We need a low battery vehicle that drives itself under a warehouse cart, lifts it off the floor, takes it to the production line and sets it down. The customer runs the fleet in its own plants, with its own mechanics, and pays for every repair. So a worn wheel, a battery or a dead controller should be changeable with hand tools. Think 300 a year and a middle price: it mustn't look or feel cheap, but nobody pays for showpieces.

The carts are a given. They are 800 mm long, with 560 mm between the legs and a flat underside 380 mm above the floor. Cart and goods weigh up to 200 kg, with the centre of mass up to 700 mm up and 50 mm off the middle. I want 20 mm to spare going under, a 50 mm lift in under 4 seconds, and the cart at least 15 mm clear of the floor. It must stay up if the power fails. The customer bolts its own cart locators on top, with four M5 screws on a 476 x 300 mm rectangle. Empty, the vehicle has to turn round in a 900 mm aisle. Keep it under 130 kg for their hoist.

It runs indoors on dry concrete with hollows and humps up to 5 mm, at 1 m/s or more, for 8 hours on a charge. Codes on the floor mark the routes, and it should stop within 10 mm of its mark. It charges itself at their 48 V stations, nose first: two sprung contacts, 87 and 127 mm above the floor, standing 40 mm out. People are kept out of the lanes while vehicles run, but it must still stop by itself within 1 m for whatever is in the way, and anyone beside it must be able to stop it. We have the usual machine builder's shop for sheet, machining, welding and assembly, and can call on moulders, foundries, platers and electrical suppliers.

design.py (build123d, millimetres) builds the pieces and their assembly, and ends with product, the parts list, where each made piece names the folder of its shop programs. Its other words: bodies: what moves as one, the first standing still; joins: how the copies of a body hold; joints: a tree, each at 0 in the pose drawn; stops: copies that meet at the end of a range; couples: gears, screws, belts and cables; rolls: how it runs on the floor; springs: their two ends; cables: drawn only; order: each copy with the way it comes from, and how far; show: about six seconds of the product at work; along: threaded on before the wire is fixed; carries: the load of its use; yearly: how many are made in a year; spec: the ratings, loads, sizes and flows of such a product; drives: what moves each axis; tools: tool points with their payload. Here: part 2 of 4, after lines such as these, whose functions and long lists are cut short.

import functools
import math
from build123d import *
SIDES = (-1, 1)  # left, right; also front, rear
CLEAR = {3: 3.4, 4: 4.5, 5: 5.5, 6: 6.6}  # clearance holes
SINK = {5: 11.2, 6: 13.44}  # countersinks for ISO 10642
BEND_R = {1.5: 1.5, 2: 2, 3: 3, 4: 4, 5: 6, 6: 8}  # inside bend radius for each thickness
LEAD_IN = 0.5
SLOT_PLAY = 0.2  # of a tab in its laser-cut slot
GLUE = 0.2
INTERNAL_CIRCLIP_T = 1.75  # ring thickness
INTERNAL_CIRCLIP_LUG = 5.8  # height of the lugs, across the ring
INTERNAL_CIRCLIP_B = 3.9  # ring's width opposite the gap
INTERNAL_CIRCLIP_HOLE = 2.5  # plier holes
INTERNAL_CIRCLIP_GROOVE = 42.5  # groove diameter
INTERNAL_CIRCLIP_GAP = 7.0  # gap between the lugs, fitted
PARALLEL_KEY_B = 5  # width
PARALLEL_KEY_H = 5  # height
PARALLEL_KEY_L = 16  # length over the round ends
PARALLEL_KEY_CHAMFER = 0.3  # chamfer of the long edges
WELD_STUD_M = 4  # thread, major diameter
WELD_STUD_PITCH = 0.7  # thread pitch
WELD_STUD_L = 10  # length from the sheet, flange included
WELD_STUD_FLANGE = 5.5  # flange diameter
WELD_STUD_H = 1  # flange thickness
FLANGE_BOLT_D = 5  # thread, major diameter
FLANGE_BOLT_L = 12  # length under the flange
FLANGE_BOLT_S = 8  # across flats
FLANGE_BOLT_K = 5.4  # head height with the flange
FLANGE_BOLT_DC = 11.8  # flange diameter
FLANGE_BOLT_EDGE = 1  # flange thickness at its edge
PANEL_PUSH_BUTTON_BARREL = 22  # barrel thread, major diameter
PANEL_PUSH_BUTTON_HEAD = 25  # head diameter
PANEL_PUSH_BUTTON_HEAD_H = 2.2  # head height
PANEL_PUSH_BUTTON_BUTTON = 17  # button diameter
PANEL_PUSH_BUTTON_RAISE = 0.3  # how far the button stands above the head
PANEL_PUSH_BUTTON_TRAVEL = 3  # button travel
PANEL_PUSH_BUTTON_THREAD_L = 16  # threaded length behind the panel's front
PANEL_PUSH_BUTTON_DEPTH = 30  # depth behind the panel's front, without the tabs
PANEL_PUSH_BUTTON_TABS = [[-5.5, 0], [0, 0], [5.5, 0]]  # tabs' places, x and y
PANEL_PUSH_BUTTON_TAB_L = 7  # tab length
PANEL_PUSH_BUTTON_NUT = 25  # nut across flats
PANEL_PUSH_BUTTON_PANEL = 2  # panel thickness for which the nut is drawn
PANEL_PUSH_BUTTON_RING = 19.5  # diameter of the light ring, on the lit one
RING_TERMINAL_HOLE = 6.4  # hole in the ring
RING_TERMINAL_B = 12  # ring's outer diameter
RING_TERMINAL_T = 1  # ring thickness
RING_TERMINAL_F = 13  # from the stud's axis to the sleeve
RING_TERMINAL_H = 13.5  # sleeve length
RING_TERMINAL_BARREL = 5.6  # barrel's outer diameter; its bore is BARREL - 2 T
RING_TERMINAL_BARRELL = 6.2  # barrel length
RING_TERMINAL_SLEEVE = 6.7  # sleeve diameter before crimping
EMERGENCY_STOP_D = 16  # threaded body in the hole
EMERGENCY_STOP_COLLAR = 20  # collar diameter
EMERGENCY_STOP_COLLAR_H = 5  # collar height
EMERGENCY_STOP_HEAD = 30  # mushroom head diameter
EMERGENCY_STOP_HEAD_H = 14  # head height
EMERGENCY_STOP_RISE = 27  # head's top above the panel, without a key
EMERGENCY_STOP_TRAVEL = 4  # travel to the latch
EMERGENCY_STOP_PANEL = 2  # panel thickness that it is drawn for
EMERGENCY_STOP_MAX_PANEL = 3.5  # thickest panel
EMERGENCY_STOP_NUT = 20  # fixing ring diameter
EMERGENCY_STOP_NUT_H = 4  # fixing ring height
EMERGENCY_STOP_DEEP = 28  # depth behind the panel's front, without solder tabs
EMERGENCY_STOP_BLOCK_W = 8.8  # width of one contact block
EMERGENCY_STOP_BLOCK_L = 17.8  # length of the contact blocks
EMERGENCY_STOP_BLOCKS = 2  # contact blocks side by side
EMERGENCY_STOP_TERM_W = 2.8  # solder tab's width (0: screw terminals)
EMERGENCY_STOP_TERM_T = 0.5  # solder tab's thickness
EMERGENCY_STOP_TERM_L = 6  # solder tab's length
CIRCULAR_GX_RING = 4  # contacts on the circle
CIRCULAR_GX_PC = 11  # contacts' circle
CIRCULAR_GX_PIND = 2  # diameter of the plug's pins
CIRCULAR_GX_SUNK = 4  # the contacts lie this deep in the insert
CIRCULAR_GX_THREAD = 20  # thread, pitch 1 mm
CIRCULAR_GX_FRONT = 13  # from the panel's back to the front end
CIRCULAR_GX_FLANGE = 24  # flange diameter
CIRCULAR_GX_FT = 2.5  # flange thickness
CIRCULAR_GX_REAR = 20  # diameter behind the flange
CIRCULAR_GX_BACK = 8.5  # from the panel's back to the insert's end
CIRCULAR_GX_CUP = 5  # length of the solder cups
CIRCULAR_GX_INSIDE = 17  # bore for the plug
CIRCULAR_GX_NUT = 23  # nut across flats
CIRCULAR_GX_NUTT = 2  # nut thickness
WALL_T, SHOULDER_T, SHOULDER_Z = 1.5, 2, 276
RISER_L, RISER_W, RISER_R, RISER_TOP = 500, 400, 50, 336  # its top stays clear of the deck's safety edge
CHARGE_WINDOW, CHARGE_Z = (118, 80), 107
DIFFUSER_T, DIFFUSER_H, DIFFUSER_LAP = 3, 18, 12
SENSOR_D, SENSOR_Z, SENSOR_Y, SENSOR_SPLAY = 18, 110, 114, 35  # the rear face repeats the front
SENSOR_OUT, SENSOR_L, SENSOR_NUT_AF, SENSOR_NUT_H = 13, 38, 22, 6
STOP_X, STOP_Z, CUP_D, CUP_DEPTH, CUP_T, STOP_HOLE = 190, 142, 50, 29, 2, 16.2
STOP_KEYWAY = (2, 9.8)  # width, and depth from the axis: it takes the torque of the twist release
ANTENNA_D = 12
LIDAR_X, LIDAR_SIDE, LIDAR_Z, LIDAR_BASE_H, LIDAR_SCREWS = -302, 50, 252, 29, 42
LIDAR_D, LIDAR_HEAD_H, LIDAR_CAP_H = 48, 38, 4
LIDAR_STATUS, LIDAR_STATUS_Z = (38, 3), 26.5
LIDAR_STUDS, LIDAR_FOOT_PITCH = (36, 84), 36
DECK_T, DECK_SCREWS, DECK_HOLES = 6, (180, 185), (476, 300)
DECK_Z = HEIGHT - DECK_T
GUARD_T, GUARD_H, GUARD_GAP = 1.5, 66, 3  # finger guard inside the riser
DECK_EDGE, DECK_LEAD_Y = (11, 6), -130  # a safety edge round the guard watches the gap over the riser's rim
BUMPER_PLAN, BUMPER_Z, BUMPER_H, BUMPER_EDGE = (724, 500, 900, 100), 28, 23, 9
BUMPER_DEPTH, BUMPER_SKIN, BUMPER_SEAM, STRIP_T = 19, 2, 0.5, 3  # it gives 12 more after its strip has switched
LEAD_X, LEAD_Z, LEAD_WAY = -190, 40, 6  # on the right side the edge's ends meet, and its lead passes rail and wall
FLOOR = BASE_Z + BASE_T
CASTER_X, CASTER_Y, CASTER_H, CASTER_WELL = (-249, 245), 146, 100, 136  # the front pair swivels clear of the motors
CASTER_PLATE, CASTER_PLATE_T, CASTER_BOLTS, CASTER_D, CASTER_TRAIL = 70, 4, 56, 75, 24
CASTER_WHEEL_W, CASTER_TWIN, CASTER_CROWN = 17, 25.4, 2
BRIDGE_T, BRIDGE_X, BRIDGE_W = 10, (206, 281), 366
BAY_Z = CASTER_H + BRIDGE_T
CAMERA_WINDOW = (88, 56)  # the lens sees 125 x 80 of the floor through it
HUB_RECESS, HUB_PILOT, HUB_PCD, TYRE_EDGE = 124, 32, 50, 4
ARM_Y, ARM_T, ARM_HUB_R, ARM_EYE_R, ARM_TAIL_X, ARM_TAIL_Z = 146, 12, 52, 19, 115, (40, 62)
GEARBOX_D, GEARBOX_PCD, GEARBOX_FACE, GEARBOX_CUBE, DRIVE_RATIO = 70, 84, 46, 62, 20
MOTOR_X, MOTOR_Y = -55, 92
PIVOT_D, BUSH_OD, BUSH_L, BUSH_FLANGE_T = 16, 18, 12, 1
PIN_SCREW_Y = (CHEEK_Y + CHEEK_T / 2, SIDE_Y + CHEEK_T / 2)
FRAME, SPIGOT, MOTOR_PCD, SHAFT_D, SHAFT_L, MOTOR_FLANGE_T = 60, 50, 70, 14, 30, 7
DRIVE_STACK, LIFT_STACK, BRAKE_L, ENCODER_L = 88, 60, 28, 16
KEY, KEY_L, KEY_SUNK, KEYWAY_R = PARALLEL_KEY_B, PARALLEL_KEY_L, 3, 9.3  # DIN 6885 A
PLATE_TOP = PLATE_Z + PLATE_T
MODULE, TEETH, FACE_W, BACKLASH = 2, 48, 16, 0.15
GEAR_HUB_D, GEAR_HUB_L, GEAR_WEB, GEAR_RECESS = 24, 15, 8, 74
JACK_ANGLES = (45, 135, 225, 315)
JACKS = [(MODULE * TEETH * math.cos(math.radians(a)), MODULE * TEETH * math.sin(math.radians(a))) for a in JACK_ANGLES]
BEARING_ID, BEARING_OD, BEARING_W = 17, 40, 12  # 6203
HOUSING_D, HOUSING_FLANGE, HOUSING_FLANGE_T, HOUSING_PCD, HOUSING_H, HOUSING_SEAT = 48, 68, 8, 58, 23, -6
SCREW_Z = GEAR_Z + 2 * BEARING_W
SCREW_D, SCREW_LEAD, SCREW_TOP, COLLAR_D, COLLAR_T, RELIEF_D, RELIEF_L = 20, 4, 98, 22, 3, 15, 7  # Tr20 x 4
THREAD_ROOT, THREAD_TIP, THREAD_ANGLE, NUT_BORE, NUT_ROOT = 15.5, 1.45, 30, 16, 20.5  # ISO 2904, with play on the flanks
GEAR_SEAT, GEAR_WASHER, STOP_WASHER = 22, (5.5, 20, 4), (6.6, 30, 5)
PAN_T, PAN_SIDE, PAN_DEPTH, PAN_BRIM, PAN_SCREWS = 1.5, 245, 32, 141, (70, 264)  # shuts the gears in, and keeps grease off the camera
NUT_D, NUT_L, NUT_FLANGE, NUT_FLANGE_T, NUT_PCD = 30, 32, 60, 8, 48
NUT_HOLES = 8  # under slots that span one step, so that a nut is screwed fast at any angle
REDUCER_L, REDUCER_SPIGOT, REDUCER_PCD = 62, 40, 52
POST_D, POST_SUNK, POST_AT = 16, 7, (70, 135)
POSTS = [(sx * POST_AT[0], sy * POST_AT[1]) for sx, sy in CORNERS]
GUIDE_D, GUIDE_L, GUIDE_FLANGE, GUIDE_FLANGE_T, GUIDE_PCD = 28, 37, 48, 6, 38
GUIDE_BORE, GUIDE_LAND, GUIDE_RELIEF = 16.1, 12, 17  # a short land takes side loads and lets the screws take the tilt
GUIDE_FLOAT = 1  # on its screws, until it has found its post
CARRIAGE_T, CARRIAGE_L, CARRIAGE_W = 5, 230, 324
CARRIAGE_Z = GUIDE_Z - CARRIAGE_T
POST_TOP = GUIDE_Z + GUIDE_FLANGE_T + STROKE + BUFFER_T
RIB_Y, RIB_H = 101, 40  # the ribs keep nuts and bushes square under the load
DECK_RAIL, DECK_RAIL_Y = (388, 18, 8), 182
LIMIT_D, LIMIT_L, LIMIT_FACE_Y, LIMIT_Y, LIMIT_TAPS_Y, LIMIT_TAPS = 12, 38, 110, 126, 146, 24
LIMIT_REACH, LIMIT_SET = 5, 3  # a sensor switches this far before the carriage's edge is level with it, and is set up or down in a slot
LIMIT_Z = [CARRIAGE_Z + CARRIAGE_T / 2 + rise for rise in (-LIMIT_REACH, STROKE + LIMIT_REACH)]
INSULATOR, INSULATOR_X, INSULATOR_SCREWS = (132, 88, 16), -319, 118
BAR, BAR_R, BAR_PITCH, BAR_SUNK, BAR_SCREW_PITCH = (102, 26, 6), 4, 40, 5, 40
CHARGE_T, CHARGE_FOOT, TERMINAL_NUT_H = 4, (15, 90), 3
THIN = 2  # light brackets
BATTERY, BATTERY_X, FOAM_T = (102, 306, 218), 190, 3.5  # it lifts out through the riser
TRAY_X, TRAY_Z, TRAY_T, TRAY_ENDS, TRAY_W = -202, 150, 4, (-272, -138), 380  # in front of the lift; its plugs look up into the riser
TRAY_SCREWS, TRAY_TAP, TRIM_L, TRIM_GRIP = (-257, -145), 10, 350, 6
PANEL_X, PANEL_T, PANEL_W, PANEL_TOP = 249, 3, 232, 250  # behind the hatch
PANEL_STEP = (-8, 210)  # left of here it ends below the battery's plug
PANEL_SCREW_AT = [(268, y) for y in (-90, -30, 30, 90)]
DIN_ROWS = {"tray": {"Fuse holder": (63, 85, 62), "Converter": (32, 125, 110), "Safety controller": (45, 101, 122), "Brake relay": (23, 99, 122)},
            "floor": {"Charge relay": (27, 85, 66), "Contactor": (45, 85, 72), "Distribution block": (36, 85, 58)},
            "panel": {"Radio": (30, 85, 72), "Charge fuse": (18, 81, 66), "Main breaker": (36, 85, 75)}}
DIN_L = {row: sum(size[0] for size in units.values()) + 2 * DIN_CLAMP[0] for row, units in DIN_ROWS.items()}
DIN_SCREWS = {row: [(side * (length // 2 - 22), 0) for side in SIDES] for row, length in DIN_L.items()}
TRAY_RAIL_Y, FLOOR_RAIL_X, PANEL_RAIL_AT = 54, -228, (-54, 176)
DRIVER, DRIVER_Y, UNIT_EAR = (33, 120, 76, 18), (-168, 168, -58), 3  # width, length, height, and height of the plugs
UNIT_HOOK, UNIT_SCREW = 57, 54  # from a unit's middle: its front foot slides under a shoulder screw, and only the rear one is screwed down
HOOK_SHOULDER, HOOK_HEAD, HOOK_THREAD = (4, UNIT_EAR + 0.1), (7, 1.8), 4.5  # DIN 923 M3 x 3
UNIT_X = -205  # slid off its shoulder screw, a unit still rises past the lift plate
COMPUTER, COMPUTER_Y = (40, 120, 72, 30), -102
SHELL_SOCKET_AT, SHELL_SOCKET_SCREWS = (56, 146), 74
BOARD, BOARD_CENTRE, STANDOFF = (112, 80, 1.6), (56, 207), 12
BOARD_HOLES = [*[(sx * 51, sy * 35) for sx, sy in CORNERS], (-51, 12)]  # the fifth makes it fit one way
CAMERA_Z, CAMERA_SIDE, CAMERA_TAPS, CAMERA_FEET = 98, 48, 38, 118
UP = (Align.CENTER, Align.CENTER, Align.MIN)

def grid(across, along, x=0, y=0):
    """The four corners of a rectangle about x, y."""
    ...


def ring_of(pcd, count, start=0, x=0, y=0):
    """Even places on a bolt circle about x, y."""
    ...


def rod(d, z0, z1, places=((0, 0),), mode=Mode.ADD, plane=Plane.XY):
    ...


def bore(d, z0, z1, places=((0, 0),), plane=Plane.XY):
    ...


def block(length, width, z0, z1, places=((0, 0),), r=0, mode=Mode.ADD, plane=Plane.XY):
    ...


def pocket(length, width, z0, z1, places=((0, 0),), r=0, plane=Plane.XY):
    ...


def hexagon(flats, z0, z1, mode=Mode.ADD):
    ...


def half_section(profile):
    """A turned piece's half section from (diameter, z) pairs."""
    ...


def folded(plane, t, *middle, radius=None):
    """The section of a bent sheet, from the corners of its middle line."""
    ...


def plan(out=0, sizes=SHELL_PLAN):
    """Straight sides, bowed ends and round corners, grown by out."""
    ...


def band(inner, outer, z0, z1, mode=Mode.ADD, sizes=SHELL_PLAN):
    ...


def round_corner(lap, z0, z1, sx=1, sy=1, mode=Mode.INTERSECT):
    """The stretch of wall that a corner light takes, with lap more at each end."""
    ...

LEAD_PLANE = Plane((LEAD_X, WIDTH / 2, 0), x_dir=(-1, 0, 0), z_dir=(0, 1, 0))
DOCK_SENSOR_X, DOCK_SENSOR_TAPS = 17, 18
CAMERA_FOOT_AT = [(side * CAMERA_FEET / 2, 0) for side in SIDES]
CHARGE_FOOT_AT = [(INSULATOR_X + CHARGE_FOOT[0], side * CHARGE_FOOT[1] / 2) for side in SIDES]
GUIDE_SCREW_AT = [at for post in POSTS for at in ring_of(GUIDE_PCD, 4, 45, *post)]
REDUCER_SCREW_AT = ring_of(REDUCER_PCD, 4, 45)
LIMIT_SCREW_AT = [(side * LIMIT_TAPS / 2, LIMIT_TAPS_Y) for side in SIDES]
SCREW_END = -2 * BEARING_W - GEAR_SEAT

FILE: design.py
SCREW_KEY_Z = SCREW_END + GEAR_SEAT / 2
SCREW_JOURNALS = [(SHAFT_D - 1.02, SCREW_END), (SHAFT_D - 0.02, SCREW_END + LEAD_IN), (SHAFT_D - 0.02, 0.5 - 2 * BEARING_W),
                  (BEARING_ID - 1, 0.5 - 2 * BEARING_W), (BEARING_ID, 1 - 2 * BEARING_W), (BEARING_ID, 0), (COLLAR_D, 0)]
SCREW_THREAD = [(RELIEF_D, SCREW_TOP), (SCREW_D, SCREW_TOP - 2.5), (SCREW_D, COLLAR_T + RELIEF_L)]
END_TAP = 13


def keyseat(z):
    with BuildSketch(Plane.YZ.offset(SHAFT_D / 2 - KEY_SUNK)) as seat:
        with Locations((0, z)):
            SlotOverall(KEY_L, KEY, rotation=90)
    extrude(seat.sketch, amount=KEY, mode=Mode.SUBTRACT)


def trapezoidal_thread(root_d, open_d, z0, z1):
    """A right-hand groove that is THREAD_TIP wide at its root; its middle passes +x at z0."""
    wide = THREAD_TIP / 2 + abs(open_d - root_d) / 2 * math.tan(math.radians(THREAD_ANGLE / 2))
    with BuildPart(mode=Mode.PRIVATE) as turn:
        section = half_section([(root_d, -THREAD_TIP / 2), (open_d, -wide), (open_d, wide), (root_d, THREAD_TIP / 2)])
        with BuildLine() as path:
            Helix(SCREW_LEAD, SCREW_LEAD, root_d / 2)
        sweep(section, path.line, is_frenet=True)
    for z in range(z0, z1, SCREW_LEAD):
        add(turn.part.moved(Pos(0, 0, z)), mode=Mode.SUBTRACT)


SCREW_THREAD_Z = COLLAR_T + 3
NUT_THREAD_Z = SCREW_THREAD_Z + SCREW_LEAD // 2 + SCREW_Z - CARRIAGE_Z


def make_lead_screw():
    with BuildPart() as screw:
        revolve(half_section([(0, SCREW_END), *SCREW_JOURNALS, (COLLAR_D, COLLAR_T), (RELIEF_D, COLLAR_T), (RELIEF_D, COLLAR_T + RELIEF_L),
                              *SCREW_THREAD[::-1], (0, SCREW_TOP)]))
        trapezoidal_thread(THREAD_ROOT, SCREW_D + 0.6, SCREW_THREAD_Z, SCREW_TOP + 1)
        keyseat(SCREW_KEY_Z)
        bore(5, SCREW_END, SCREW_END + END_TAP)
        bore(4.2, SCREW_END, SCREW_END + END_TAP + 3)
    return screw.part


NUT_OUTSIDE = [(NUT_D - 1, NUT_L - NUT_FLANGE_T), (NUT_D, NUT_L - NUT_FLANGE_T - LEAD_IN), (NUT_D, 0), (NUT_FLANGE, 0), (NUT_FLANGE, -NUT_FLANGE_T)]


def make_lead_nut():
    with BuildPart() as nut:
        revolve(half_section([(NUT_BORE, NUT_L - NUT_FLANGE_T), *NUT_OUTSIDE, (NUT_BORE, -NUT_FLANGE_T)]))
        trapezoidal_thread(NUT_ROOT, NUT_BORE - 0.6, NUT_THREAD_Z - SCREW_LEAD, NUT_L - NUT_FLANGE_T + 2)
        bore(5, -NUT_FLANGE_T, 0, ring_of(NUT_PCD, NUT_HOLES))
    return nut.part


GEAR_L = GEAR_HUB_L + FACE_W
GEAR_INSIDE = [(GEAR_RECESS, -GEAR_L), (GEAR_RECESS, -GEAR_HUB_L - GEAR_WEB), (SHAFT_D, -GEAR_HUB_L - GEAR_WEB), (SHAFT_D, -LEAD_IN), (SHAFT_D + 1, 0)]


def flank(radius, turn, side):
    """A point of a 20 degree involute flank, on the tooth that is centred at turn."""
    involute = lambda a: math.tan(a) - a
    pressure, pitch_r = math.radians(20), MODULE * TEETH / 2
    half = (math.pi * MODULE - BACKLASH) / 4 / pitch_r + involute(pressure) - involute(math.acos(pitch_r * math.cos(pressure) / radius))
    return radius * math.cos(turn + side * half), radius * math.sin(turn + side * half)


def make_lift_gear():
    radii, step = [MODULE * (TEETH / 2 + k) for k in (-1.25, 0, 1)], 2 * math.pi / TEETH
    with BuildPart() as gear:
        with BuildSketch(Plane.XY.offset(-GEAR_L)):
            with BuildLine():
                for k in range(TEETH):
                    rising, falling = ([flank(r, k * step, side) for r in radii] for side in SIDES)
                    ThreePointArc(*rising)
                    Line(rising[2], falling[2])
                    ThreePointArc(*falling[::-1])
                    Line(falling[0], flank(radii[0], (k + 1) * step, -1))
            make_face()
        extrude(amount=FACE_W, dir=(0, 0, 1))
        rod(GEAR_HUB_D, -GEAR_HUB_L, 0)
        revolve(half_section([(0, -GEAR_L), *GEAR_INSIDE, (0, 0)]), mode=Mode.SUBTRACT)
        pocket(KEYWAY_R, KEY, -GEAR_L, 0, [(KEYWAY_R / 2, 0)])
    return gear.part


POST_L, POST_TAP = POST_TOP - PLATE_TOP + POST_SUNK, 16


def make_guide_post():
    with BuildPart() as post:
        rod(POST_D, 0, POST_L)
        chamfer(post.edges().filter_by(GeomType.CIRCLE), LEAD_IN)
        for d, depth in ((6, POST_TAP), (5, POST_TAP + 3)):
            bore(d, 0, depth)
            bore(d, POST_L - depth, POST_L)
    return post.part


GUIDE_END = GUIDE_FLANGE_T - GUIDE_L
GUIDE_OUTSIDE = [(GUIDE_D - 1, GUIDE_END), (GUIDE_D, GUIDE_END + LEAD_IN), (GUIDE_D, 0), (GUIDE_FLANGE, 0), (GUIDE_FLANGE, GUIDE_FLANGE_T)]
GUIDE_INSIDE = [(GUIDE_RELIEF, GUIDE_END), (GUIDE_RELIEF, GUIDE_FLANGE_T - GUIDE_LAND - 1), (GUIDE_BORE, GUIDE_FLANGE_T - GUIDE_LAND), (GUIDE_BORE, GUIDE_FLANGE_T)]


def make_guide_bush():
    with BuildPart() as bush:
        revolve(half_section([*GUIDE_OUTSIDE, *GUIDE_INSIDE[::-1]]))
        bore(4 + GUIDE_FLOAT, 0, GUIDE_FLANGE_T, ring_of(GUIDE_PCD, 4, 45))
    return bush.part


def make_carriage():
    wall, top = (CARRIAGE_L - CARRIAGE_T) / 2, DECK_Z - DECK_RAIL[2] - CARRIAGE_Z
    horn, waist = DECK_RAIL_Y + DECK_RAIL[1] / 2, CARRIAGE_W / 2
    with BuildPart() as carriage:
        extrude(folded(Plane.XZ, CARRIAGE_T, (-wall, top), (-wall, CARRIAGE_T / 2), (wall, CARRIAGE_T / 2), (wall, top)), amount=horn, both=True)
        with BuildSketch(Plane.YZ) as side_view:
            Polygon((0, -1), (waist, -1), (waist, 50), (horn, 100), (horn, top), (waist - 10, top), (waist - 60, 75), (0, 75), align=None)
            mirror(about=Plane.YZ)
        extrude(side_view.sketch, amount=CARRIAGE_L, both=True, mode=Mode.INTERSECT)
        pocket(130, 72, 0, CARRIAGE_T, [(-25, 0)], 8)  # the motor and its cables stand in it
        pocket(60, 2 * (waist - LIMIT_FACE_Y + 2), 0, CARRIAGE_T, [(0, side * waist) for side in SIDES], 5)  # the lift sensors read its edge
        bore(NUT_D + 1, 0, CARRIAGE_T, JACKS)  # the nuts find their screws before they are tightened
        bore(GUIDE_D + GUIDE_FLOAT + 0.5, 0, CARRIAGE_T, POSTS)
        with BuildSketch() as slots:
            for jack in JACKS:
                for angle in JACK_ANGLES:
                    SlotArc(CenterArc(jack, NUT_PCD / 2, angle - 180 / NUT_HOLES, 360 / NUT_HOLES), CLEAR[5] + 0.5)
        extrude(slots.sketch, amount=CARRIAGE_T, dir=(0, 0, 1), mode=Mode.SUBTRACT)
        bore(4, 0, CARRIAGE_T, GUIDE_SCREW_AT)
    return carriage.part


def make_carriage_rib():
    with BuildPart() as rib:
        block(CARRIAGE_L - 2 * CARRIAGE_T - SLOT_PLAY, RIB_H, -CARRIAGE_T / 2, CARRIAGE_T / 2, [(0, RIB_H / 2)])
        chamfer(rib.edges().filter_by(Axis.Z).group_by(Axis.Y)[0], BEND_R[CARRIAGE_T] + 1)
    return rib.part


def make_gear_pan():
    wall, brim, floor = (PAN_SIDE - PAN_T) / 2, -PAN_T / 2, PAN_T / 2 - PAN_DEPTH
    with BuildPart() as pan:
        extrude(folded(Plane.YZ, PAN_T, (-PAN_BRIM, brim), (-wall, brim), (-wall, floor), (wall, floor), (wall, brim), (PAN_BRIM, brim)), amount=PAN_SIDE / 2, both=True)
        pocket(14, 14, -PAN_T, 0, POSTS, 2)  # clear of the posts' screws
        bore(CLEAR[5], -PAN_T, 0, grid(*PAN_SCREWS))
    return pan.part


def make_gear_pan_end():
    high = PAN_DEPTH - PAN_T - 0.5
    with BuildPart() as end:
        block(PAN_SIDE - 2 * PAN_T - SLOT_PLAY, high, 0, PAN_T, [(0, high / 2)], 2)
    return end.part


def make_gear_washer():
    return make_ring(*GEAR_WASHER)


def make_stop_washer():
    return make_ring(*STOP_WASHER)


def make_deck_rail():
    with BuildPart() as rail:
        block(*DECK_RAIL[:2], -DECK_RAIL[2], 0, r=3)
        bore(6, -DECK_RAIL[2], 0, [(k * DECK_SCREWS[0], DECK_SCREWS[1] - DECK_RAIL_Y) for k in (-1, 0, 1)])
    return rail.part


def make_limit_bracket():
    top = LIMIT_Z[1] + LIMIT_SET - PLATE_TOP + 14
    with BuildPart() as bracket:
        extrude(folded(Plane.YZ, 3, (1.5, top), (1.5, 1.5), (LIMIT_TAPS_Y - LIMIT_Y + 8, 1.5)), amount=20, both=True)
        with BuildSketch(Plane.XZ) as slots:
            with Locations(*[(0, z - PLATE_TOP) for z in LIMIT_Z]):
                SlotCenterToCenter(2 * LIMIT_SET, LIMIT_D + 0.5, rotation=90)
        extrude(slots.sketch, amount=-3, mode=Mode.SUBTRACT)
        bore(CLEAR[5], 0, 3, [(x, y - LIMIT_Y) for x, y in LIMIT_SCREW_AT])
    return bracket.part


# ---------------------------------------------------------------- charging block and electrics

BAR_AT = [(0, side * BAR_PITCH / 2) for side in SIDES]
BAR_SCREW_AT = [(side * BAR_SCREW_PITCH, y) for _, y in BAR_AT for side in SIDES]
INSULATOR_SCREW_AT = [(side * INSULATOR_SCREWS / 2, 0) for side in SIDES]
BAR_POCKET = (BAR[0] + 0.6, BAR[1] + 0.6, BAR_R + 0.3)
INSULATOR_SINK = (8, 8)


def make_insulator():
    length, height, t = INSULATOR
    with BuildPart() as insulator:
        block(length, height, 0, t, r=4)
        pocket(*BAR_POCKET[:2], t - BAR_SUNK, t, BAR_AT, BAR_POCKET[2])
        bore(CLEAR[6], 0, t, BAR_AT)
        bore(5, 0, t, BAR_SCREW_AT)
        bore(CLEAR[4], 0, t, INSULATOR_SCREW_AT)
        bore(INSULATOR_SINK[0], t - INSULATOR_SINK[1], t, INSULATOR_SCREW_AT)
    return insulator.part


def make_contact_bar():
    with BuildPart() as bar:
        block(*BAR[:2], 0, BAR[2], r=BAR_R)
        for x, d in ((-BAR_SCREW_PITCH, 5), (0, 6), (BAR_SCREW_PITCH, 5)):
            with Locations((x, 0, BAR[2])):
                CounterSinkHole(CLEAR[d] / 2, SINK[d] / 2, counter_sink_angle=90)
    return bar.part


def make_charge_bracket():
    middle, half = CHARGE_Z - FLOOR, CHARGE_T / 2
    with BuildPart() as bracket:
        extrude(folded(Plane.XZ, CHARGE_T, (half, middle + INSULATOR[1] / 2), (half, half), (CHARGE_FOOT[0] + 8, half)), amount=INSULATOR[0] / 2 + 2, both=True)
        pocket(98, 68, 0, CHARGE_T, [(0, middle)], 8, Plane.YZ)  # clear of the live screws
        bore(4, 0, CHARGE_T, [(y, middle) for y, _ in INSULATOR_SCREW_AT], Plane.YZ)
        bore(CLEAR[5], 0, CHARGE_T, [(x - INSULATOR_X, y) for x, y in CHARGE_FOOT_AT])
    return bracket.part


TRAY_SCREW_AT = [(x, side * PIN_SCREW_Y[0]) for x in TRAY_SCREWS for side in SIDES]
UNIT_HOOK_AT, UNIT_SCREW_AT = [[(x, y) for y in (*DRIVER_Y, COMPUTER_Y)] for x in (UNIT_X - UNIT_HOOK, UNIT_X + UNIT_SCREW)]
BOARD_SCREW_AT = [(BOARD_CENTRE[0] + x, BOARD_CENTRE[1] + y) for x, y in BOARD_HOLES]
SHELL_SOCKET_SCREW_AT = [(SHELL_SOCKET_AT[0] + side * SHELL_SOCKET_SCREWS / 2, SHELL_SOCKET_AT[1]) for side in SIDES]


def make_electrics_tray():
    with BuildPart() as tray:
        block(TRAY_ENDS[1] - TRAY_ENDS[0], TRAY_W, -TRAY_T, 0, [(sum(TRAY_ENDS) / 2, 0)], 8)
        bore(CLEAR[5], -TRAY_T, 0, TRAY_SCREW_AT)
        bore(4, -TRAY_T, 0, UNIT_SCREW_AT + [(TRAY_X, TRAY_RAIL_Y + y) for y, _ in DIN_SCREWS["tray"]])
        bore(3, -TRAY_T, 0, UNIT_HOOK_AT)
    return tray.part


def make_electrics_panel():
    x, z = -PANEL_T / 2, BAY_Z + PANEL_T / 2
    with BuildPart() as panel:
        extrude(folded(Plane.XZ, PANEL_T, (x, PANEL_TOP), (x, z), (BRIDGE_X[1] - PANEL_X - 3, z)), amount=PANEL_W / 2, both=True)
        pocket(2 * PANEL_T, PANEL_W, PANEL_STEP[1], PANEL_TOP, [(0, PANEL_STEP[0] - PANEL_W / 2)])
        fillet(panel.edges().filter_by(Axis.X).filter_by_position(Axis.Z, PANEL_STEP[1], PANEL_TOP), 6)
        bore(CLEAR[5], BAY_Z, BAY_Z + PANEL_T, [(x - PANEL_X, y) for x, y in PANEL_SCREW_AT])
        bore(4, -PANEL_T, 0, SHELL_SOCKET_SCREW_AT + [(PANEL_RAIL_AT[0] + y, PANEL_RAIL_AT[1]) for y, _ in DIN_SCREWS["panel"]], Plane.YZ)
        bore(4.2, -PANEL_T, 0, BOARD_SCREW_AT, Plane.YZ)  # for clinch standoffs
    return panel.part


def make_camera_bracket():
    leg, foot, top = CAMERA_WINDOW[0] / 2 + 3, CAMERA_FEET / 2 + 8, CAMERA_Z - FLOOR - THIN / 2
    with BuildPart() as bracket:
        extrude(folded(Plane.XZ, THIN, (-foot, THIN / 2), (-leg, THIN / 2), (-leg, top), (leg, top), (leg, THIN / 2), (foot, THIN / 2)), amount=CAMERA_SIDE / 2 + 1, both=True)
        bore(38, top - THIN, top + THIN)
        bore(CLEAR[3], top - THIN, top + THIN, grid(CAMERA_TAPS, CAMERA_TAPS))
        bore(CLEAR[4], 0, THIN, CAMERA_FOOT_AT)
    return bracket.part


def make_io_board():
    with BuildPart() as board:
        block(*BOARD[:2], 0, BOARD[2], r=2)
        bore(3.2, 0, BOARD[2], BOARD_HOLES)
    return board.part


# ---------------------------------------------------------------- bought: fasteners and bearings

HEADS = {"ISO4762": {3: (5.5, 3), 4: (7, 4), 5: (8.5, 5), 6: (10, 6)}, "ISO7380": {3: (5.7, 1.65), 4: (7.6, 2.2), 5: (9.5, 2.75), 6: (10.5, 3.3)}}
HEX_KEYS = {3: 2.5, 4: 3, 5: 4, 6: 5}


@functools.cache
def make_screw(standard, d, length):
    with BuildPart() as screw:
        rod(d, -length, 0)
        if standard == "ISO10642":
            revolve(half_section([(0, 0), (SINK[d], 0), (0, -SINK[d] / 2)]))
            hexagon(HEX_KEYS[d] - 1, -d / 2.5, 0, Mode.SUBTRACT)
        else:
            head, high = HEADS[standard][d]
            rod(head, 0, high)
            fillet(screw.edges().sort_by(Axis.Z)[-1], high * (0.1 if standard == "ISO4762" else 0.8))
            hexagon(HEX_KEYS[d] - 0.6 * (standard == "ISO7380"), high * 0.45, high, Mode.SUBTRACT)
    return screw.part


@functools.cache
def make_nut(d, flats, high, collar=0):
    with BuildPart() as nut:
        hexagon(flats, 0, high)
        if collar:
            rod(flats - 0.5, high, high + collar)
        bore(d, 0, high + collar)
    return nut.part


@functools.cache
def make_ring(inside, outside, t):
    with BuildPart() as ring:
        rod(outside, 0, t)
        bore(inside, 0, t)
    return ring.part


def make_bearing_ring(inside, outside):
    with BuildPart() as ring:
        rod(outside, 0, BEARING_W)
        bore(inside, 0, BEARING_W)
        chamfer([edge for edge in ring.edges().filter_by(GeomType.CIRCLE) if round(2 * edge.radius, 2) in (BEARING_ID, BEARING_OD)], 0.6)
    return ring.part


def make_stud():
    with BuildPart() as stud:
        rod(3, 0, 8)
        chamfer(stud.edges().sort_by(Axis.Z)[-1], 0.35)
    return stud.part


def make_weld_stud():
    with BuildPart() as stud:
        rod(WELD_STUD_FLANGE, 0, WELD_STUD_H)
        chamfer(stud.edges().group_by(Axis.Z)[-1], 0.25 * WELD_STUD_H)
        rod(WELD_STUD_M - 0.66 * WELD_STUD_PITCH, 0, 2)  # plain neck, where the rolled thread runs out
        rod(WELD_STUD_M, 2, WELD_STUD_L)
        chamfer(stud.edges().group_by(Axis.Z)[-1], 0.6 * WELD_STUD_PITCH)
    return stud.part


def make_flange_bolt():
    with BuildPart() as bolt:
        hexagon(FLANGE_BOLT_S, 0, FLANGE_BOLT_K)
        rod(FLANGE_BOLT_DC, 0, FLANGE_BOLT_EDGE)
        with Locations((0, 0, FLANGE_BOLT_EDGE)):
            Cone(FLANGE_BOLT_DC / 2, FLANGE_BOLT_S / 2, FLANGE_BOLT_EDGE, align=UP)  # the flange slopes up to the flats
        rod(FLANGE_BOLT_D, -FLANGE_BOLT_L, 0)
    return bolt.part


def make_shoulder_screw():
    top = HOOK_SHOULDER[1] + HOOK_HEAD[1]
    with BuildPart() as screw:
        rod(3, -HOOK_THREAD, 0)
        rod(HOOK_SHOULDER[0], 0, HOOK_SHOULDER[1])
        rod(HOOK_HEAD[0], HOOK_SHOULDER[1], top)
        pocket(HOOK_HEAD[0], 0.8, top - 0.9, top)
    return screw.part


def make_pivot_bush():
    with BuildPart() as bush:
        rod(BUSH_OD, BUSH_FLANGE_T - BUSH_L, 0)
        rod(24, 0, BUSH_FLANGE_T)
        bore(PIVOT_D + 0.02, -BUSH_L, BUSH_L)
    return bush.part


def make_internal_circlip_ring():
    outer = INTERNAL_CIRCLIP_GROOVE / 2  # it presses on the groove's floor
    reach, across = outer - INTERNAL_CIRCLIP_LUG + INTERNAL_CIRCLIP_HOLE, INTERNAL_CIRCLIP_GAP / 2 + INTERNAL_CIRCLIP_HOLE  # a plier hole from the middle of the ring, and of the gap
    turn = math.asin(across / reach)
    with BuildPart() as ring:
        with BuildSketch() as flat:
            Circle(outer + INTERNAL_CIRCLIP_B)
            with Locations((0, -0.2 * INTERNAL_CIRCLIP_B)):
                Circle(outer - 0.8 * INTERNAL_CIRCLIP_B, mode=Mode.SUBTRACT)  # off centre: the ring thins towards its lugs
            with Locations(Location((0, 0, 0), (0, 0, math.degrees(turn)))):
                with Locations((-INTERNAL_CIRCLIP_GAP / 4, -outer)):
                    Rectangle(2 * INTERNAL_CIRCLIP_HOLE + INTERNAL_CIRCLIP_GAP / 2, 2 * INTERNAL_CIRCLIP_LUG)
            mirror(about=Plane.YZ)
            Circle(outer, mode=Mode.INTERSECT)
            Rectangle(INTERNAL_CIRCLIP_GAP, 2 * outer, align=(Align.CENTER, Align.MAX), mode=Mode.SUBTRACT)
            fillet(flat.vertices(), 0.2 * INTERNAL_CIRCLIP_B)
            with Locations(*[(side * across, -reach * math.cos(turn)) for side in (-1, 1)]):
                Circle(INTERNAL_CIRCLIP_HOLE / 2, mode=Mode.SUBTRACT)  # for the pliers
        extrude(amount=INTERNAL_CIRCLIP_T)
    return ring.part


def make_parallel_key_key():
    with BuildPart() as key:
        with BuildSketch():
            SlotOverall(PARALLEL_KEY_L, PARALLEL_KEY_B)
        extrude(amount=PARALLEL_KEY_H)
        chamfer(key.faces().sort_by(Axis.Z)[0].edges() + key.faces().sort_by(Axis.Z)[-1].edges(), PARALLEL_KEY_CHAMFER)
    return key.part

def make_panel_push_button_body(lit=False):
    with BuildPart() as body:
        with Locations((0, 0, PANEL_PUSH_BUTTON_HEAD_H / 2)):
            Cylinder(PANEL_PUSH_BUTTON_HEAD / 2, PANEL_PUSH_BUTTON_HEAD_H)
        chamfer(body.edges().sort_by(Axis.Z)[-1], 0.8)
        with Locations((0, 0, -PANEL_PUSH_BUTTON_THREAD_L / 2)):
            Cylinder(PANEL_PUSH_BUTTON_BARREL / 2, PANEL_PUSH_BUTTON_THREAD_L)
        with Locations((0, 0, -PANEL_PUSH_BUTTON_DEPTH / 2)):
            Cylinder(PANEL_PUSH_BUTTON_BARREL / 2 - 1, PANEL_PUSH_BUTTON_DEPTH)  # plastic switch block
        with Locations(*[(x, y, -PANEL_PUSH_BUTTON_DEPTH - PANEL_PUSH_BUTTON_TAB_L / 2) for x, y in PANEL_PUSH_BUTTON_TABS]):
            Box(0.5, 2.2 if PANEL_PUSH_BUTTON_BARREL < 14 else 2.8, PANEL_PUSH_BUTTON_TAB_L)
        with Locations(*[Location((x, y, -PANEL_PUSH_BUTTON_DEPTH - PANEL_PUSH_BUTTON_TAB_L + 2), (0, 90, 0)) for x, y in PANEL_PUSH_BUTTON_TABS]):
            Cylinder(0.6, 1, mode=Mode.SUBTRACT)
        if lit:
            bore(PANEL_PUSH_BUTTON_RING, PANEL_PUSH_BUTTON_HEAD_H - 1, PANEL_PUSH_BUTTON_HEAD_H)
        with Locations((0, 0, PANEL_PUSH_BUTTON_HEAD_H - 2.6 - PANEL_PUSH_BUTTON_TRAVEL)):
            Cylinder(PANEL_PUSH_BUTTON_BUTTON / 2 + 0.1, 9, align=(Align.CENTER, Align.CENTER, Align.MIN), mode=Mode.SUBTRACT)
    return body.part


def make_panel_push_button_button():
    with BuildPart() as button:
        with Locations((0, 0, PANEL_PUSH_BUTTON_HEAD_H - 2.5)):
            Cylinder(PANEL_PUSH_BUTTON_BUTTON / 2, 2.5 + PANEL_PUSH_BUTTON_RAISE, align=(Align.CENTER, Align.CENTER, Align.MIN))
        fillet(button.edges().sort_by(Axis.Z)[-1], 0.25)
    return button.part


def make_panel_push_button_nut():
    with BuildPart() as nut:
        with BuildSketch(Plane.XY.offset(-PANEL_PUSH_BUTTON_PANEL)):
            RegularPolygon(PANEL_PUSH_BUTTON_NUT / 2, 6, major_radius=False)
            Circle(PANEL_PUSH_BUTTON_BARREL / 2 + 0.04, mode=Mode.SUBTRACT)
        extrude(amount=-3)
    return nut.part


def make_ring_terminal_terminal():
    with BuildPart() as terminal:
        with BuildSketch():
            Circle(RING_TERMINAL_B / 2)
            with Locations((RING_TERMINAL_F / 2 - 0.1, 0)):
                Rectangle(RING_TERMINAL_F - 0.2, 0.85 * RING_TERMINAL_BARREL)  # the neck, which runs into the barrel
            Circle(RING_TERMINAL_HOLE / 2, mode=Mode.SUBTRACT)
        extrude(amount=RING_TERMINAL_T)
        with BuildSketch(Plane.YZ.offset(RING_TERMINAL_F - 0.8)):
            with Locations((0, RING_TERMINAL_BARREL / 2)):
                Circle(RING_TERMINAL_BARREL / 2)
                Circle(RING_TERMINAL_BARREL / 2 - RING_TERMINAL_T, mode=Mode.SUBTRACT)
        extrude(amount=RING_TERMINAL_BARRELL)
    return terminal.part


def make_ring_terminal_sleeve():
    with BuildPart() as sleeve:
        with BuildSketch(Plane.YZ.offset(RING_TERMINAL_F)):
            with Locations((0, RING_TERMINAL_BARREL / 2)):
                Circle(RING_TERMINAL_SLEEVE / 2)
                Circle(RING_TERMINAL_BARREL / 2 + 0.03, mode=Mode.SUBTRACT)
        extrude(amount=RING_TERMINAL_H)
        fillet(sleeve.edges().filter_by(GeomType.CIRCLE).group_by(Axis.X)[-1].sort_by(SortBy.RADIUS)[-1], 0.2)
    return sleeve.part


# ---------------------------------------------------------------- bought: casters, motors and gearboxes

CASTER_AXLE = (CASTER_TRAIL, 0, CASTER_D / 2 - CASTER_H)
CASTER_OVER = (CASTER_TWIN + CASTER_WHEEL_W) / 2 + 0.2


def make_caster_plate():
    with BuildPart() as plate:
        block(CASTER_PLATE, CASTER_PLATE, -CASTER_PLATE_T, 0, r=6)
        rod(56, -12, 0)
        bore(20.1, -12, -2)
        bore(CLEAR[6], -CASTER_PLATE_T, 0, grid(CASTER_BOLTS, CASTER_BOLTS))
    return plate.part


def make_caster_fork():
    x, _, z = CASTER_AXLE
    with BuildPart() as fork:
        rod(56, -20, -12.05)
        rod(20, -13, -2.5)
        with BuildSketch(Plane.XZ):
            Polygon((-22, -19), (x - 10, z), (x + 11, z), (26, -19), align=None)
            with Locations((x, z)):
                Circle(13)
        extrude(amount=4, both=True)
        rod(10, -CASTER_OVER, CASTER_OVER, [(x, z)], plane=Plane.XZ)  # riveted axle
        for start in (-CASTER_OVER - 1.2, CASTER_OVER):
            rod(16, start, start + 1.2, [(x, z)], plane=Plane.XZ)
    return fork.part


def make_caster_wheel():
    """Its crowned tread, and its turning apart from its twin, let the caster swivel without scrubbing."""
    r, half = CASTER_D / 2, CASTER_WHEEL_W / 2
    with BuildPart() as wheel:
        with BuildSketch():
            with BuildLine():
                ThreePointArc((r - CASTER_CROWN, -half), (r, 0), (r - CASTER_CROWN, half))
                Polyline((r - CASTER_CROWN, half), (5.05, half), (5.05, -half), (r - CASTER_CROWN, -half))
            make_face()
        revolve(axis=Axis.Y)
    return wheel.part


def motor_section(z0, z1):
    """The motor's square body, relieved at the corners for its screws."""
    block(FRAME, FRAME, z0, z1)
    pocket(20, 20, z0, z1, grid(FRAME, FRAME), 4)


def make_motor_stator(stack):
    with BuildPart() as stator:
        motor_section(-stack, -MOTOR_FLANGE_T)
        block(FRAME, FRAME, -MOTOR_FLANGE_T, 0, r=3)
        rod(SPIGOT - 0.03, 0, 3)
        bore(CLEAR[5], -MOTOR_FLANGE_T, 0, ring_of(MOTOR_PCD, 4, 45))
        bore(36, -stack + 8, -14)
        bore(SHAFT_D + 0.1, -stack, 3)
    return stator.part


def make_motor_rotor(stack):
    with BuildPart() as rotor:
        rod(SHAFT_D, -stack - BRAKE_L - 6, SHAFT_L)
        rod(35, -stack + 8.2, -14.2)  # magnets
        rod(44, -stack - 10, -stack - 6)  # brake disc
        block(KEY, KEY, 10, 10 + KEY_L, [(SHAFT_D / 2 - KEY_SUNK + KEY / 2, 0)])
    return rotor.part


MOTOR_PLUGS = {"power": (-13, 14, 12), "brake": (0, 8, 8), "encoder": (13, 10, 10)}  # keyed angle plugs: place across the motor, width, height


def motor_plug(name, z0, z1):
    across, width, high = MOTOR_PLUGS[name]
    block(high + 2, width, z0, z1, [((FRAME + high) / 2 - 1, across)], 2)


def make_motor_brake():
    with BuildPart() as brake:
        motor_section(-BRAKE_L, 0)
        for name in ("power", "brake"):
            motor_plug(name, 4 - BRAKE_L, -4)
        bore(45, -10.2, -5.8)
        bore(SHAFT_D + 1, -BRAKE_L, 0)
    return brake.part


SPEED_PLUG, SPEED_PLUG_AT = (10, 8), (12, 0)  # in the end of a wheel motor, for its encoder's safety track


def make_motor_encoder(monitored=False):
    with BuildPart() as encoder:
        motor_section(-ENCODER_L, 0)
        motor_plug("encoder", 1 - ENCODER_L, -1)
        if monitored:
            rod(SPEED_PLUG[0], -ENCODER_L - SPEED_PLUG[1], -ENCODER_L, [SPEED_PLUG_AT])
        bore(36, -10, 0)
    return encoder.part


def motor_seat(plane):
    """What a gearbox has for the motor that stands on this plane: register, threads and room for the input hub."""
    bore(SPIGOT, 0, 4, plane=plane)
    bore(5, 0, 12, ring_of(MOTOR_PCD, 4, 45), plane)
    bore(26.1, 0, 26, plane=plane)
    bore(36.1, 25.9, 36.1, plane=plane)


def make_gearbox_input(pinion):
    with BuildPart() as hub:
        rod(26, 4.5, 26)
        rod(36, 26, 36)  # its bearing
        rod(12, 36, pinion)
        bore(SHAFT_D, 4.5, SHAFT_L + 1)
        pocket(KEYWAY_R, KEY, 4.5, SHAFT_L + 1, [(KEYWAY_R / 2, 0)])
    return hub.part


BEVEL_Z = MOTOR_Y - ARM_Y
WHEEL_MOTOR_SEAT = Plane((MOTOR_X, 0, BEVEL_Z), x_dir=(0, 1, 0), z_dir=(1, 0, 0))
LIFT_MOTOR_SEAT = Plane((0, 0, REDUCER_L), x_dir=(-1, 0, 0), z_dir=(0, 0, -1))


def make_gearbox_case():
    with BuildPart() as case:
        rod(GEARBOX_D - 0.03, 0, GEARBOX_FACE - 6)
        chamfer(case.edges().sort_by(Axis.Z)[-1], 1)
        rod(GEARBOX_PCD + 12, -8, 0)
        rod(GEARBOX_CUBE - 2, BEVEL_Z, -8)
        block(GEARBOX_CUBE, GEARBOX_CUBE, BEVEL_Z - GEARBOX_CUBE / 2, BEVEL_Z + GEARBOX_CUBE / 2, r=4)
        block(FRAME, FRAME, 0, -MOTOR_X - 20, r=3, plane=WHEEL_MOTOR_SEAT)
        motor_seat(WHEEL_MOTOR_SEAT)
        bore(12.1, 0, -MOTOR_X, plane=WHEEL_MOTOR_SEAT)
        bore(6, -8, 0, ring_of(GEARBOX_PCD, 6))
        bore(62.1, 28, GEARBOX_FACE)
        bore(50.1, 4, 28)
        bore(24.1, BEVEL_Z - 14, 4)
    return case.part


def make_gearbox_output():
    with BuildPart() as output:
        rod(62, 28.1, GEARBOX_FACE)
        rod(HUB_PILOT - 0.03, GEARBOX_FACE, GEARBOX_FACE + 5)
        chamfer(output.edges().sort_by(Axis.Z)[-1], LEAD_IN)
        rod(50, 4.1, 28.1)  # planet carrier in its bearings
        rod(24, BEVEL_Z - 12, 4.1)
        bore(5, GEARBOX_FACE - 12, GEARBOX_FACE, ring_of(HUB_PCD, 8))
    return output.part


def make_reducer_case():
    with BuildPart() as case:
        rod(FRAME + 2, 0, REDUCER_L - 20)
        block(FRAME, FRAME, REDUCER_L - 20, REDUCER_L, r=3)
        rod(REDUCER_SPIGOT - 0.03, -3, 0)
        motor_seat(LIFT_MOTOR_SEAT)
        bore(12.1, 0, REDUCER_L)
        bore(44.1, 13.9, 23.1)
        bore(BEARING_ID + 0.1, -3, 14)
        bore(5, 0, 12, REDUCER_SCREW_AT)
    return case.part


REDUCER_END = HOUSING_SEAT - GEAR_SEAT


def make_reducer_output():
    with BuildPart() as output:
        rod(44, 14, 23)  # planet carrier
        bore(12.2, 16, 23)  # the sun stands in it
        rod(BEARING_ID, HOUSING_SEAT, 14)
        rod(SHAFT_D - 0.02, REDUCER_END, HOUSING_SEAT)
        keyseat(REDUCER_END + GEAR_SEAT / 2)
        bore(5, REDUCER_END, REDUCER_END + END_TAP)
    return output.part


# ---------------------------------------------------------------- bought: what the shell carries

def make_lidar_base():
    with BuildPart() as base:
        block(LIDAR_SIDE, LIDAR_SIDE, 0, LIDAR_BASE_H, r=4)
        bore(3, 0, 6, [(side * LIDAR_FOOT_PITCH / 2, 0) for side in SIDES])
        bore(3, LIDAR_BASE_H - 6, LIDAR_BASE_H, grid(LIDAR_SCREWS, LIDAR_SCREWS))
        rod(9, LIDAR_SIDE / 2, LIDAR_SIDE / 2 + 6, [(side * 8, 12) for side in SIDES], plane=Plane.YZ)  # cable outlets
        pocket(*LIDAR_STATUS, -LIDAR_SIDE / 2, 1 - LIDAR_SIDE / 2, [(0, LIDAR_STATUS_Z)], plane=Plane.YZ)
    return base.part


def make_lidar_status_window():
    with BuildPart() as window:
        block(*LIDAR_STATUS, -LIDAR_SIDE / 2, 1 - LIDAR_SIDE / 2, [(0, LIDAR_STATUS_Z)], plane=Plane.YZ)
    return window.part


def make_lidar_window():
    with BuildPart() as head:
        rod(LIDAR_D, 3, LIDAR_HEAD_H)
        block(LIDAR_SIDE, LIDAR_SIDE, 0, 3, r=4)
        bore(CLEAR[3], 0, 3, grid(LIDAR_SCREWS, LIDAR_SCREWS))
    return head.part


def make_lidar_cap():
    with BuildPart() as cap:
        rod(LIDAR_D, 0, LIDAR_CAP_H)
        fillet(cap.edges().sort_by(Axis.Z)[-1], 1)
    return cap.part


def make_dock_sensor():
    with BuildPart() as sensor:
        block(20, 28, 0, 14, r=1)
        bore(3, 0, 6, [(0, side * DOCK_SENSOR_TAPS / 2) for side in SIDES])
    return sensor.part


def make_barrel(d, z0, z1):
    with BuildPart() as barrel:
        rod(d, z0 + 4, z1)
        rod(d / 2, z0, z0 + 4)  # cable outlet
    return barrel.part


def make_sensor_face():
    with BuildPart() as face:
        rod(SENSOR_D - 1, SENSOR_OUT - 3, SENSOR_OUT)
        chamfer(face.edges().sort_by(Axis.Z)[-1], 0.4)
    return face.part


def make_emergency_stop_body():
    with BuildPart() as body:
        Cylinder(EMERGENCY_STOP_COLLAR / 2, EMERGENCY_STOP_COLLAR_H, align=(Align.CENTER, Align.CENTER, Align.MIN))
        fillet(body.edges().group_by(Axis.Z)[-1], 1.2)
        Cylinder(EMERGENCY_STOP_D / 2, EMERGENCY_STOP_MAX_PANEL + EMERGENCY_STOP_NUT_H + 2, rotation=(180, 0, 0), align=(Align.CENTER, Align.CENTER, Align.MIN))
        block(2.6, STOP_KEYWAY[0] - 0.4, 0.2 - CUP_T, 0, [(EMERGENCY_STOP_D / 2, 0)])  # lug
        with Locations((0, 0, EMERGENCY_STOP_COLLAR_H)):
            Cylinder(0.41 * EMERGENCY_STOP_D + 0.15, 2 * EMERGENCY_STOP_TRAVEL + 2, mode=Mode.SUBTRACT)  # the head's stem slides here
    return body.part


def make_emergency_stop_head():
    with BuildPart() as head:
        with Locations((0, 0, EMERGENCY_STOP_RISE - EMERGENCY_STOP_HEAD_H / 2)):
            Cylinder(EMERGENCY_STOP_HEAD / 2, EMERGENCY_STOP_HEAD_H)
        fillet(head.edges().group_by(Axis.Z)[-1], 0.25 * EMERGENCY_STOP_HEAD_H)
        fillet(head.edges().group_by(Axis.Z)[0], 1.5)
        with Locations((0, 0, EMERGENCY_STOP_COLLAR_H - 0.8)):
            Cylinder(0.41 * EMERGENCY_STOP_D, EMERGENCY_STOP_RISE - EMERGENCY_STOP_COLLAR_H - 2, align=(Align.CENTER, Align.CENTER, Align.MIN))
    return head.part


def make_emergency_stop_nut():
    with BuildPart() as nut:
        with Locations((0, 0, -EMERGENCY_STOP_PANEL - EMERGENCY_STOP_NUT_H / 2)):
            Cylinder(EMERGENCY_STOP_NUT / 2, EMERGENCY_STOP_NUT_H)
            with PolarLocations(EMERGENCY_STOP_NUT / 2, 12):
                Cylinder(0.05 * EMERGENCY_STOP_NUT, EMERGENCY_STOP_NUT_H, mode=Mode.SUBTRACT)
            Cylinder(EMERGENCY_STOP_D / 2, EMERGENCY_STOP_NUT_H, mode=Mode.SUBTRACT)
    return nut.part


def make_emergency_stop_contacts():
    top = -EMERGENCY_STOP_MAX_PANEL - EMERGENCY_STOP_NUT_H - 2
    with BuildPart() as contacts:
        with Locations((0, 0, top - 3)):
            Box(EMERGENCY_STOP_COLLAR, EMERGENCY_STOP_COLLAR, 6)  # coupling on the body's end
        fillet(contacts.edges().filter_by(Axis.Z), 2)
        with Locations((0, 0, (top - 6 - EMERGENCY_STOP_DEEP) / 2)):
            with GridLocations(EMERGENCY_STOP_BLOCK_W, 0, EMERGENCY_STOP_BLOCKS, 1):
                Box(EMERGENCY_STOP_BLOCK_W - 0.3, EMERGENCY_STOP_BLOCK_L, EMERGENCY_STOP_DEEP + top - 6)
        with Locations((0, 0, -EMERGENCY_STOP_DEEP - EMERGENCY_STOP_TERM_L / 2)):
            with GridLocations(EMERGENCY_STOP_BLOCK_W, EMERGENCY_STOP_BLOCK_L - 1.6 * EMERGENCY_STOP_TERM_W, EMERGENCY_STOP_BLOCKS, 2):
                Box(EMERGENCY_STOP_TERM_W, EMERGENCY_STOP_TERM_T, EMERGENCY_STOP_TERM_L)
    return contacts.part


def make_circular_gx_shell():
    with BuildPart() as shell:
        with BuildSketch(Plane.XY.offset(-CIRCULAR_GX_BACK)):
            Circle(CIRCULAR_GX_REAR / 2)
        extrude(amount=CIRCULAR_GX_BACK)
        with BuildSketch(Plane.XY.offset(-CIRCULAR_GX_FT)):
            Circle(CIRCULAR_GX_FLANGE / 2)
        extrude(amount=CIRCULAR_GX_FT)
        with BuildSketch():
            Circle(CIRCULAR_GX_THREAD / 2)
        extrude(amount=CIRCULAR_GX_FRONT)
        chamfer(shell.faces().sort_by(Axis.Z)[-1].edges(), 0.4)
        bore(CIRCULAR_GX_INSIDE, -CIRCULAR_GX_BACK, CIRCULAR_GX_FRONT)
        with Locations((0, CIRCULAR_GX_INSIDE / 2, 0)):  # the slot for the plug's key
            Box(2.2, 1.2, CIRCULAR_GX_FRONT + 1, align=(Align.CENTER, Align.CENTER, Align.MIN), mode=Mode.SUBTRACT)
    return shell.part


CONTACT_AT, CONTACT_D = ring_of(CIRCULAR_GX_PC, CIRCULAR_GX_RING, 45), CIRCULAR_GX_PIND + 1
CONTACT_ENDS = (-CIRCULAR_GX_BACK - CIRCULAR_GX_CUP, CIRCULAR_GX_FRONT - CIRCULAR_GX_SUNK)


def make_circular_gx_insert():
    with BuildPart() as insert:
        rod(CIRCULAR_GX_INSIDE + 0.04, -CIRCULAR_GX_BACK, 0)
        rod(CIRCULAR_GX_INSIDE - 1.6, 0, CIRCULAR_GX_FRONT)  # the plug's sleeve goes round it
        bore(CONTACT_D, -CIRCULAR_GX_BACK, CONTACT_ENDS[1], CONTACT_AT)
        bore(CIRCULAR_GX_PIND + 0.3, 0, CIRCULAR_GX_FRONT, CONTACT_AT)
    return insert.part


def make_circular_gx_contacts():
    with BuildPart() as contacts:
        rod(CONTACT_D, *CONTACT_ENDS, CONTACT_AT)
        bore(CIRCULAR_GX_PIND, 0, CONTACT_ENDS[1], CONTACT_AT)
        bore(CIRCULAR_GX_PIND, CONTACT_ENDS[0], -CIRCULAR_GX_BACK - 0.5, CONTACT_AT)  # solder cups
    return contacts.part


def make_circular_gx_cap():
    with BuildPart() as cap:
        rod(CIRCULAR_GX_FLANGE, -6, 2)
        chamfer(cap.edges().sort_by(Axis.Z)[-1], 0.8)
        bore(CIRCULAR_GX_THREAD, -6, 0)
    return cap.part


def make_circular_gx_nut():
    with BuildPart() as nut:
        with BuildSketch(Plane.XY.offset(2)):
            RegularPolygon(CIRCULAR_GX_NUT / 2, 6, major_radius=False)
            Circle(CIRCULAR_GX_THREAD / 2 + 0.04, mode=Mode.SUBTRACT)
        extrude(amount=CIRCULAR_GX_NUTT)
    return nut.part


def make_antenna():
    with BuildPart() as antenna:
        rod(44, 0, 14)
        fillet(antenna.edges().sort_by(Axis.Z)[-1], 8)
        rod(ANTENNA_D, -12, 0)
    return antenna.part


def make_light_strip():
    back = -WALL_T - GLUE - DIFFUSER_T
    with BuildPart() as strip:
        band(back - 2.5, back - GLUE, -5, 5)
        round_corner(DIFFUSER_LAP - 4, -5, 5)
    return strip.part


def make_bumper():
    """A hollow rubber section, whose lip reaches over the rail to the wall."""
    with BuildPart() as bumper:
        extrude(plan(0, BUMPER_PLAN), amount=BUMPER_H, dir=(0, 0, 1))
        fillet(bumper.faces().filter_by(Axis.Z).edges(), BUMPER_EDGE)
        with BuildPart(mode=Mode.SUBTRACT) as chamber:
            extrude(plan(-BUMPER_SKIN, BUMPER_PLAN).moved(Pos(0, 0, BUMPER_SKIN)), amount=BUMPER_H - 2 * BUMPER_SKIN, dir=(0, 0, 1))
            fillet(chamber.faces().filter_by(Axis.Z).edges(), BUMPER_EDGE - BUMPER_SKIN)
            extrude(plan(BUMPER_SKIN - BUMPER_DEPTH, BUMPER_PLAN), amount=BUMPER_H, dir=(0, 0, 1), mode=Mode.SUBTRACT)
        extrude(plan(-BUMPER_DEPTH, BUMPER_PLAN), amount=BUMPER_H - BUMPER_SKIN, dir=(0, 0, 1), mode=Mode.SUBTRACT)
        extrude(plan(BUMPER_SEAM), amount=BUMPER_H, dir=(0, 0, 1), mode=Mode.SUBTRACT)
        band(BUMPER_SKIN - BUMPER_DEPTH, BUMPER_SKIN - BUMPER_DEPTH + BUMPER_SEAM, BUMPER_H - BUMPER_SEAM, BUMPER_H, Mode.SUBTRACT, BUMPER_PLAN)  # the lip's root
        pocket(BUMPER_SEAM, 2 * BUMPER_H, -1, BUMPER_H + 5, [(-LEAD_WAY, BUMPER_H / 2)], plane=LEAD_PLANE)
        bore(LEAD_WAY - 2, 0, BUMPER_H / 2, [(0, LEAD_Z - BUMPER_Z)], LEAD_PLANE)
    return bumper.part


def make_switch_strip():
    with BuildPart() as strip:
        band(-BUMPER_SKIN - STRIP_T, -BUMPER_SKIN, BUMPER_EDGE, BUMPER_H - BUMPER_EDGE, sizes=BUMPER_PLAN)
        pocket(LEAD_WAY, 2 * BUMPER_H, 0, BUMPER_H + 5, [(-LEAD_WAY, BUMPER_H / 2)], plane=LEAD_PLANE)
    return strip.part


def make_deck_edge():
    """Its ends meet beside its lead."""
    width, high = DECK_EDGE
    inner = WALL_T + GUARD_GAP - GLUE
    with BuildPart() as edge:
        for inset, mode in ((inner - width, Mode.ADD), (inner, Mode.SUBTRACT)):
            block(RISER_L - 2 * inset, RISER_W - 2 * inset, -high, 0, r=RISER_R - inset, mode=mode)
        fillet(edge.faces().sort_by(Axis.Z)[0].edges(), high / 2)
        pocket(2 * width, BUMPER_SEAM, -high, 0, [(-RISER_L / 2, DECK_LEAD_Y - LEAD_WAY)])
    return edge.part


# ---------------------------------------------------------------- bought: battery and electrics

BATTERY_PLUG, BATTERY_PLUG_NOSE, PLUG_OUT = (46, 20, 40), (40, 14, 18), 3  # width, height, length; it is pulled straight back through the hatch
BATTERY_SOCKET = Plane.YZ.offset(BATTERY[0] / 2 + PLUG_OUT).location * Pos(-85, 128)


def plug_nose(width, height, length, plane=Plane.XY, socket=False):
    """The nose of a plug below this plane, or the socket that takes it: one corner is cut off as its key."""
    play = 0.2 * socket
    with BuildSketch(plane) as section:
        Rectangle(width + play, height + play)
        chamfer(section.vertices().sort_by(Axis((0, 0, 0), (1, 1, 0)))[-1], min(width, height) / 3)
    extrude(section.sketch, amount=length + 2 * play, dir=-plane.z_dir, mode=Mode.SUBTRACT if socket else Mode.ADD)


def make_plug(body, nose):
    with BuildPart() as plug:
        block(*body[:2], 0, body[2], r=min(body) / 6)
        plug_nose(*nose)
    return plug.part


def make_battery():
    length, width, high = BATTERY
    with BuildPart() as battery:
        block(length, width, 0, high)
        fillet(battery.edges(), 3)
        pocket(30, 110, high - 18, high, [(-15, 0)], 6)  # grip
        block(BATTERY_PLUG[0] + 6, BATTERY_PLUG[1] + 6, -PLUG_OUT, 0, r=5, plane=Plane(BATTERY_SOCKET))
        plug_nose(*BATTERY_PLUG_NOSE, Plane(BATTERY_SOCKET), socket=True)
    return battery.part


def make_din_rail(row):
    """EN 60715 top-hat rail, 35 x 7.5."""
    with BuildPart() as rail:
        block(DIN_L[row], 27, 0, 7.5)
        block(DIN_L[row], 35, 6.5, 7.5)
        pocket(DIN_L[row], 25, 1, 7.5)
        bore(CLEAR[4], 0, 1, DIN_SCREWS[row])
    return rail.part


DIN_UNITS = {name: size for units in DIN_ROWS.values() for name, size in units.items()}
DIN_NOSE, DIN_SHELF, DIN_PITCH = 18, 9, 9


def din_poles(width):
    count = width // DIN_PITCH
    return [(k - (count - 1) / 2) * DIN_PITCH for k in range(count)]


def din_tiers(depth):
    return range(20, depth - DIN_NOSE - 1, 2 * DIN_PITCH)


def make_din_unit(width, high, depth):
    """A housing that snaps onto the top-hat rail, with terminals in both its ends and in a shelf on each side of its nose."""
    with BuildPart() as unit:
        block(width, high, 7.5, depth - DIN_NOSE)
        block(width, 45, depth - DIN_NOSE, depth)
        block(width, 1.2, 5, 7.5, [(0, side * 18.15) for side in SIDES])
        block(width, 0.7, 5, 6.45, [(0, side * 17.25) for side in SIDES])
        if din_poles(width):
            bore(5, depth - DIN_NOSE - 1, depth, [(x, side * (high / 2 - DIN_SHELF)) for x in din_poles(width) for side in SIDES])
            for start in (-high / 2, high / 2 - 1):
                bore(5, start, start + 1, [(x, out) for x in din_poles(width) for out in din_tiers(depth)], Plane.XZ)
    return unit.part


SAFETY_PLUG, SAFETY_PLUG_NOSE = (8.4, 14, 14), (6, 10, 8)
SAFETY_SOCKETS = [Pos(x, DIN_SHELF - DIN_UNITS["Safety controller"][1] / 2, DIN_UNITS["Safety controller"][2] - DIN_NOSE) for x in din_poles(DIN_UNITS["Safety controller"][0])[-2:]]


def make_safety_controller():
    """The leads of the lidar and the deck's edge plug into its rear shelf, under the riser's opening."""
    with BuildPart() as controller:
        add(make_din_unit(*DIN_UNITS["Safety controller"]))
        for socket in SAFETY_SOCKETS:
            plug_nose(*SAFETY_PLUG_NOSE, Plane(socket), socket=True)
    return controller.part
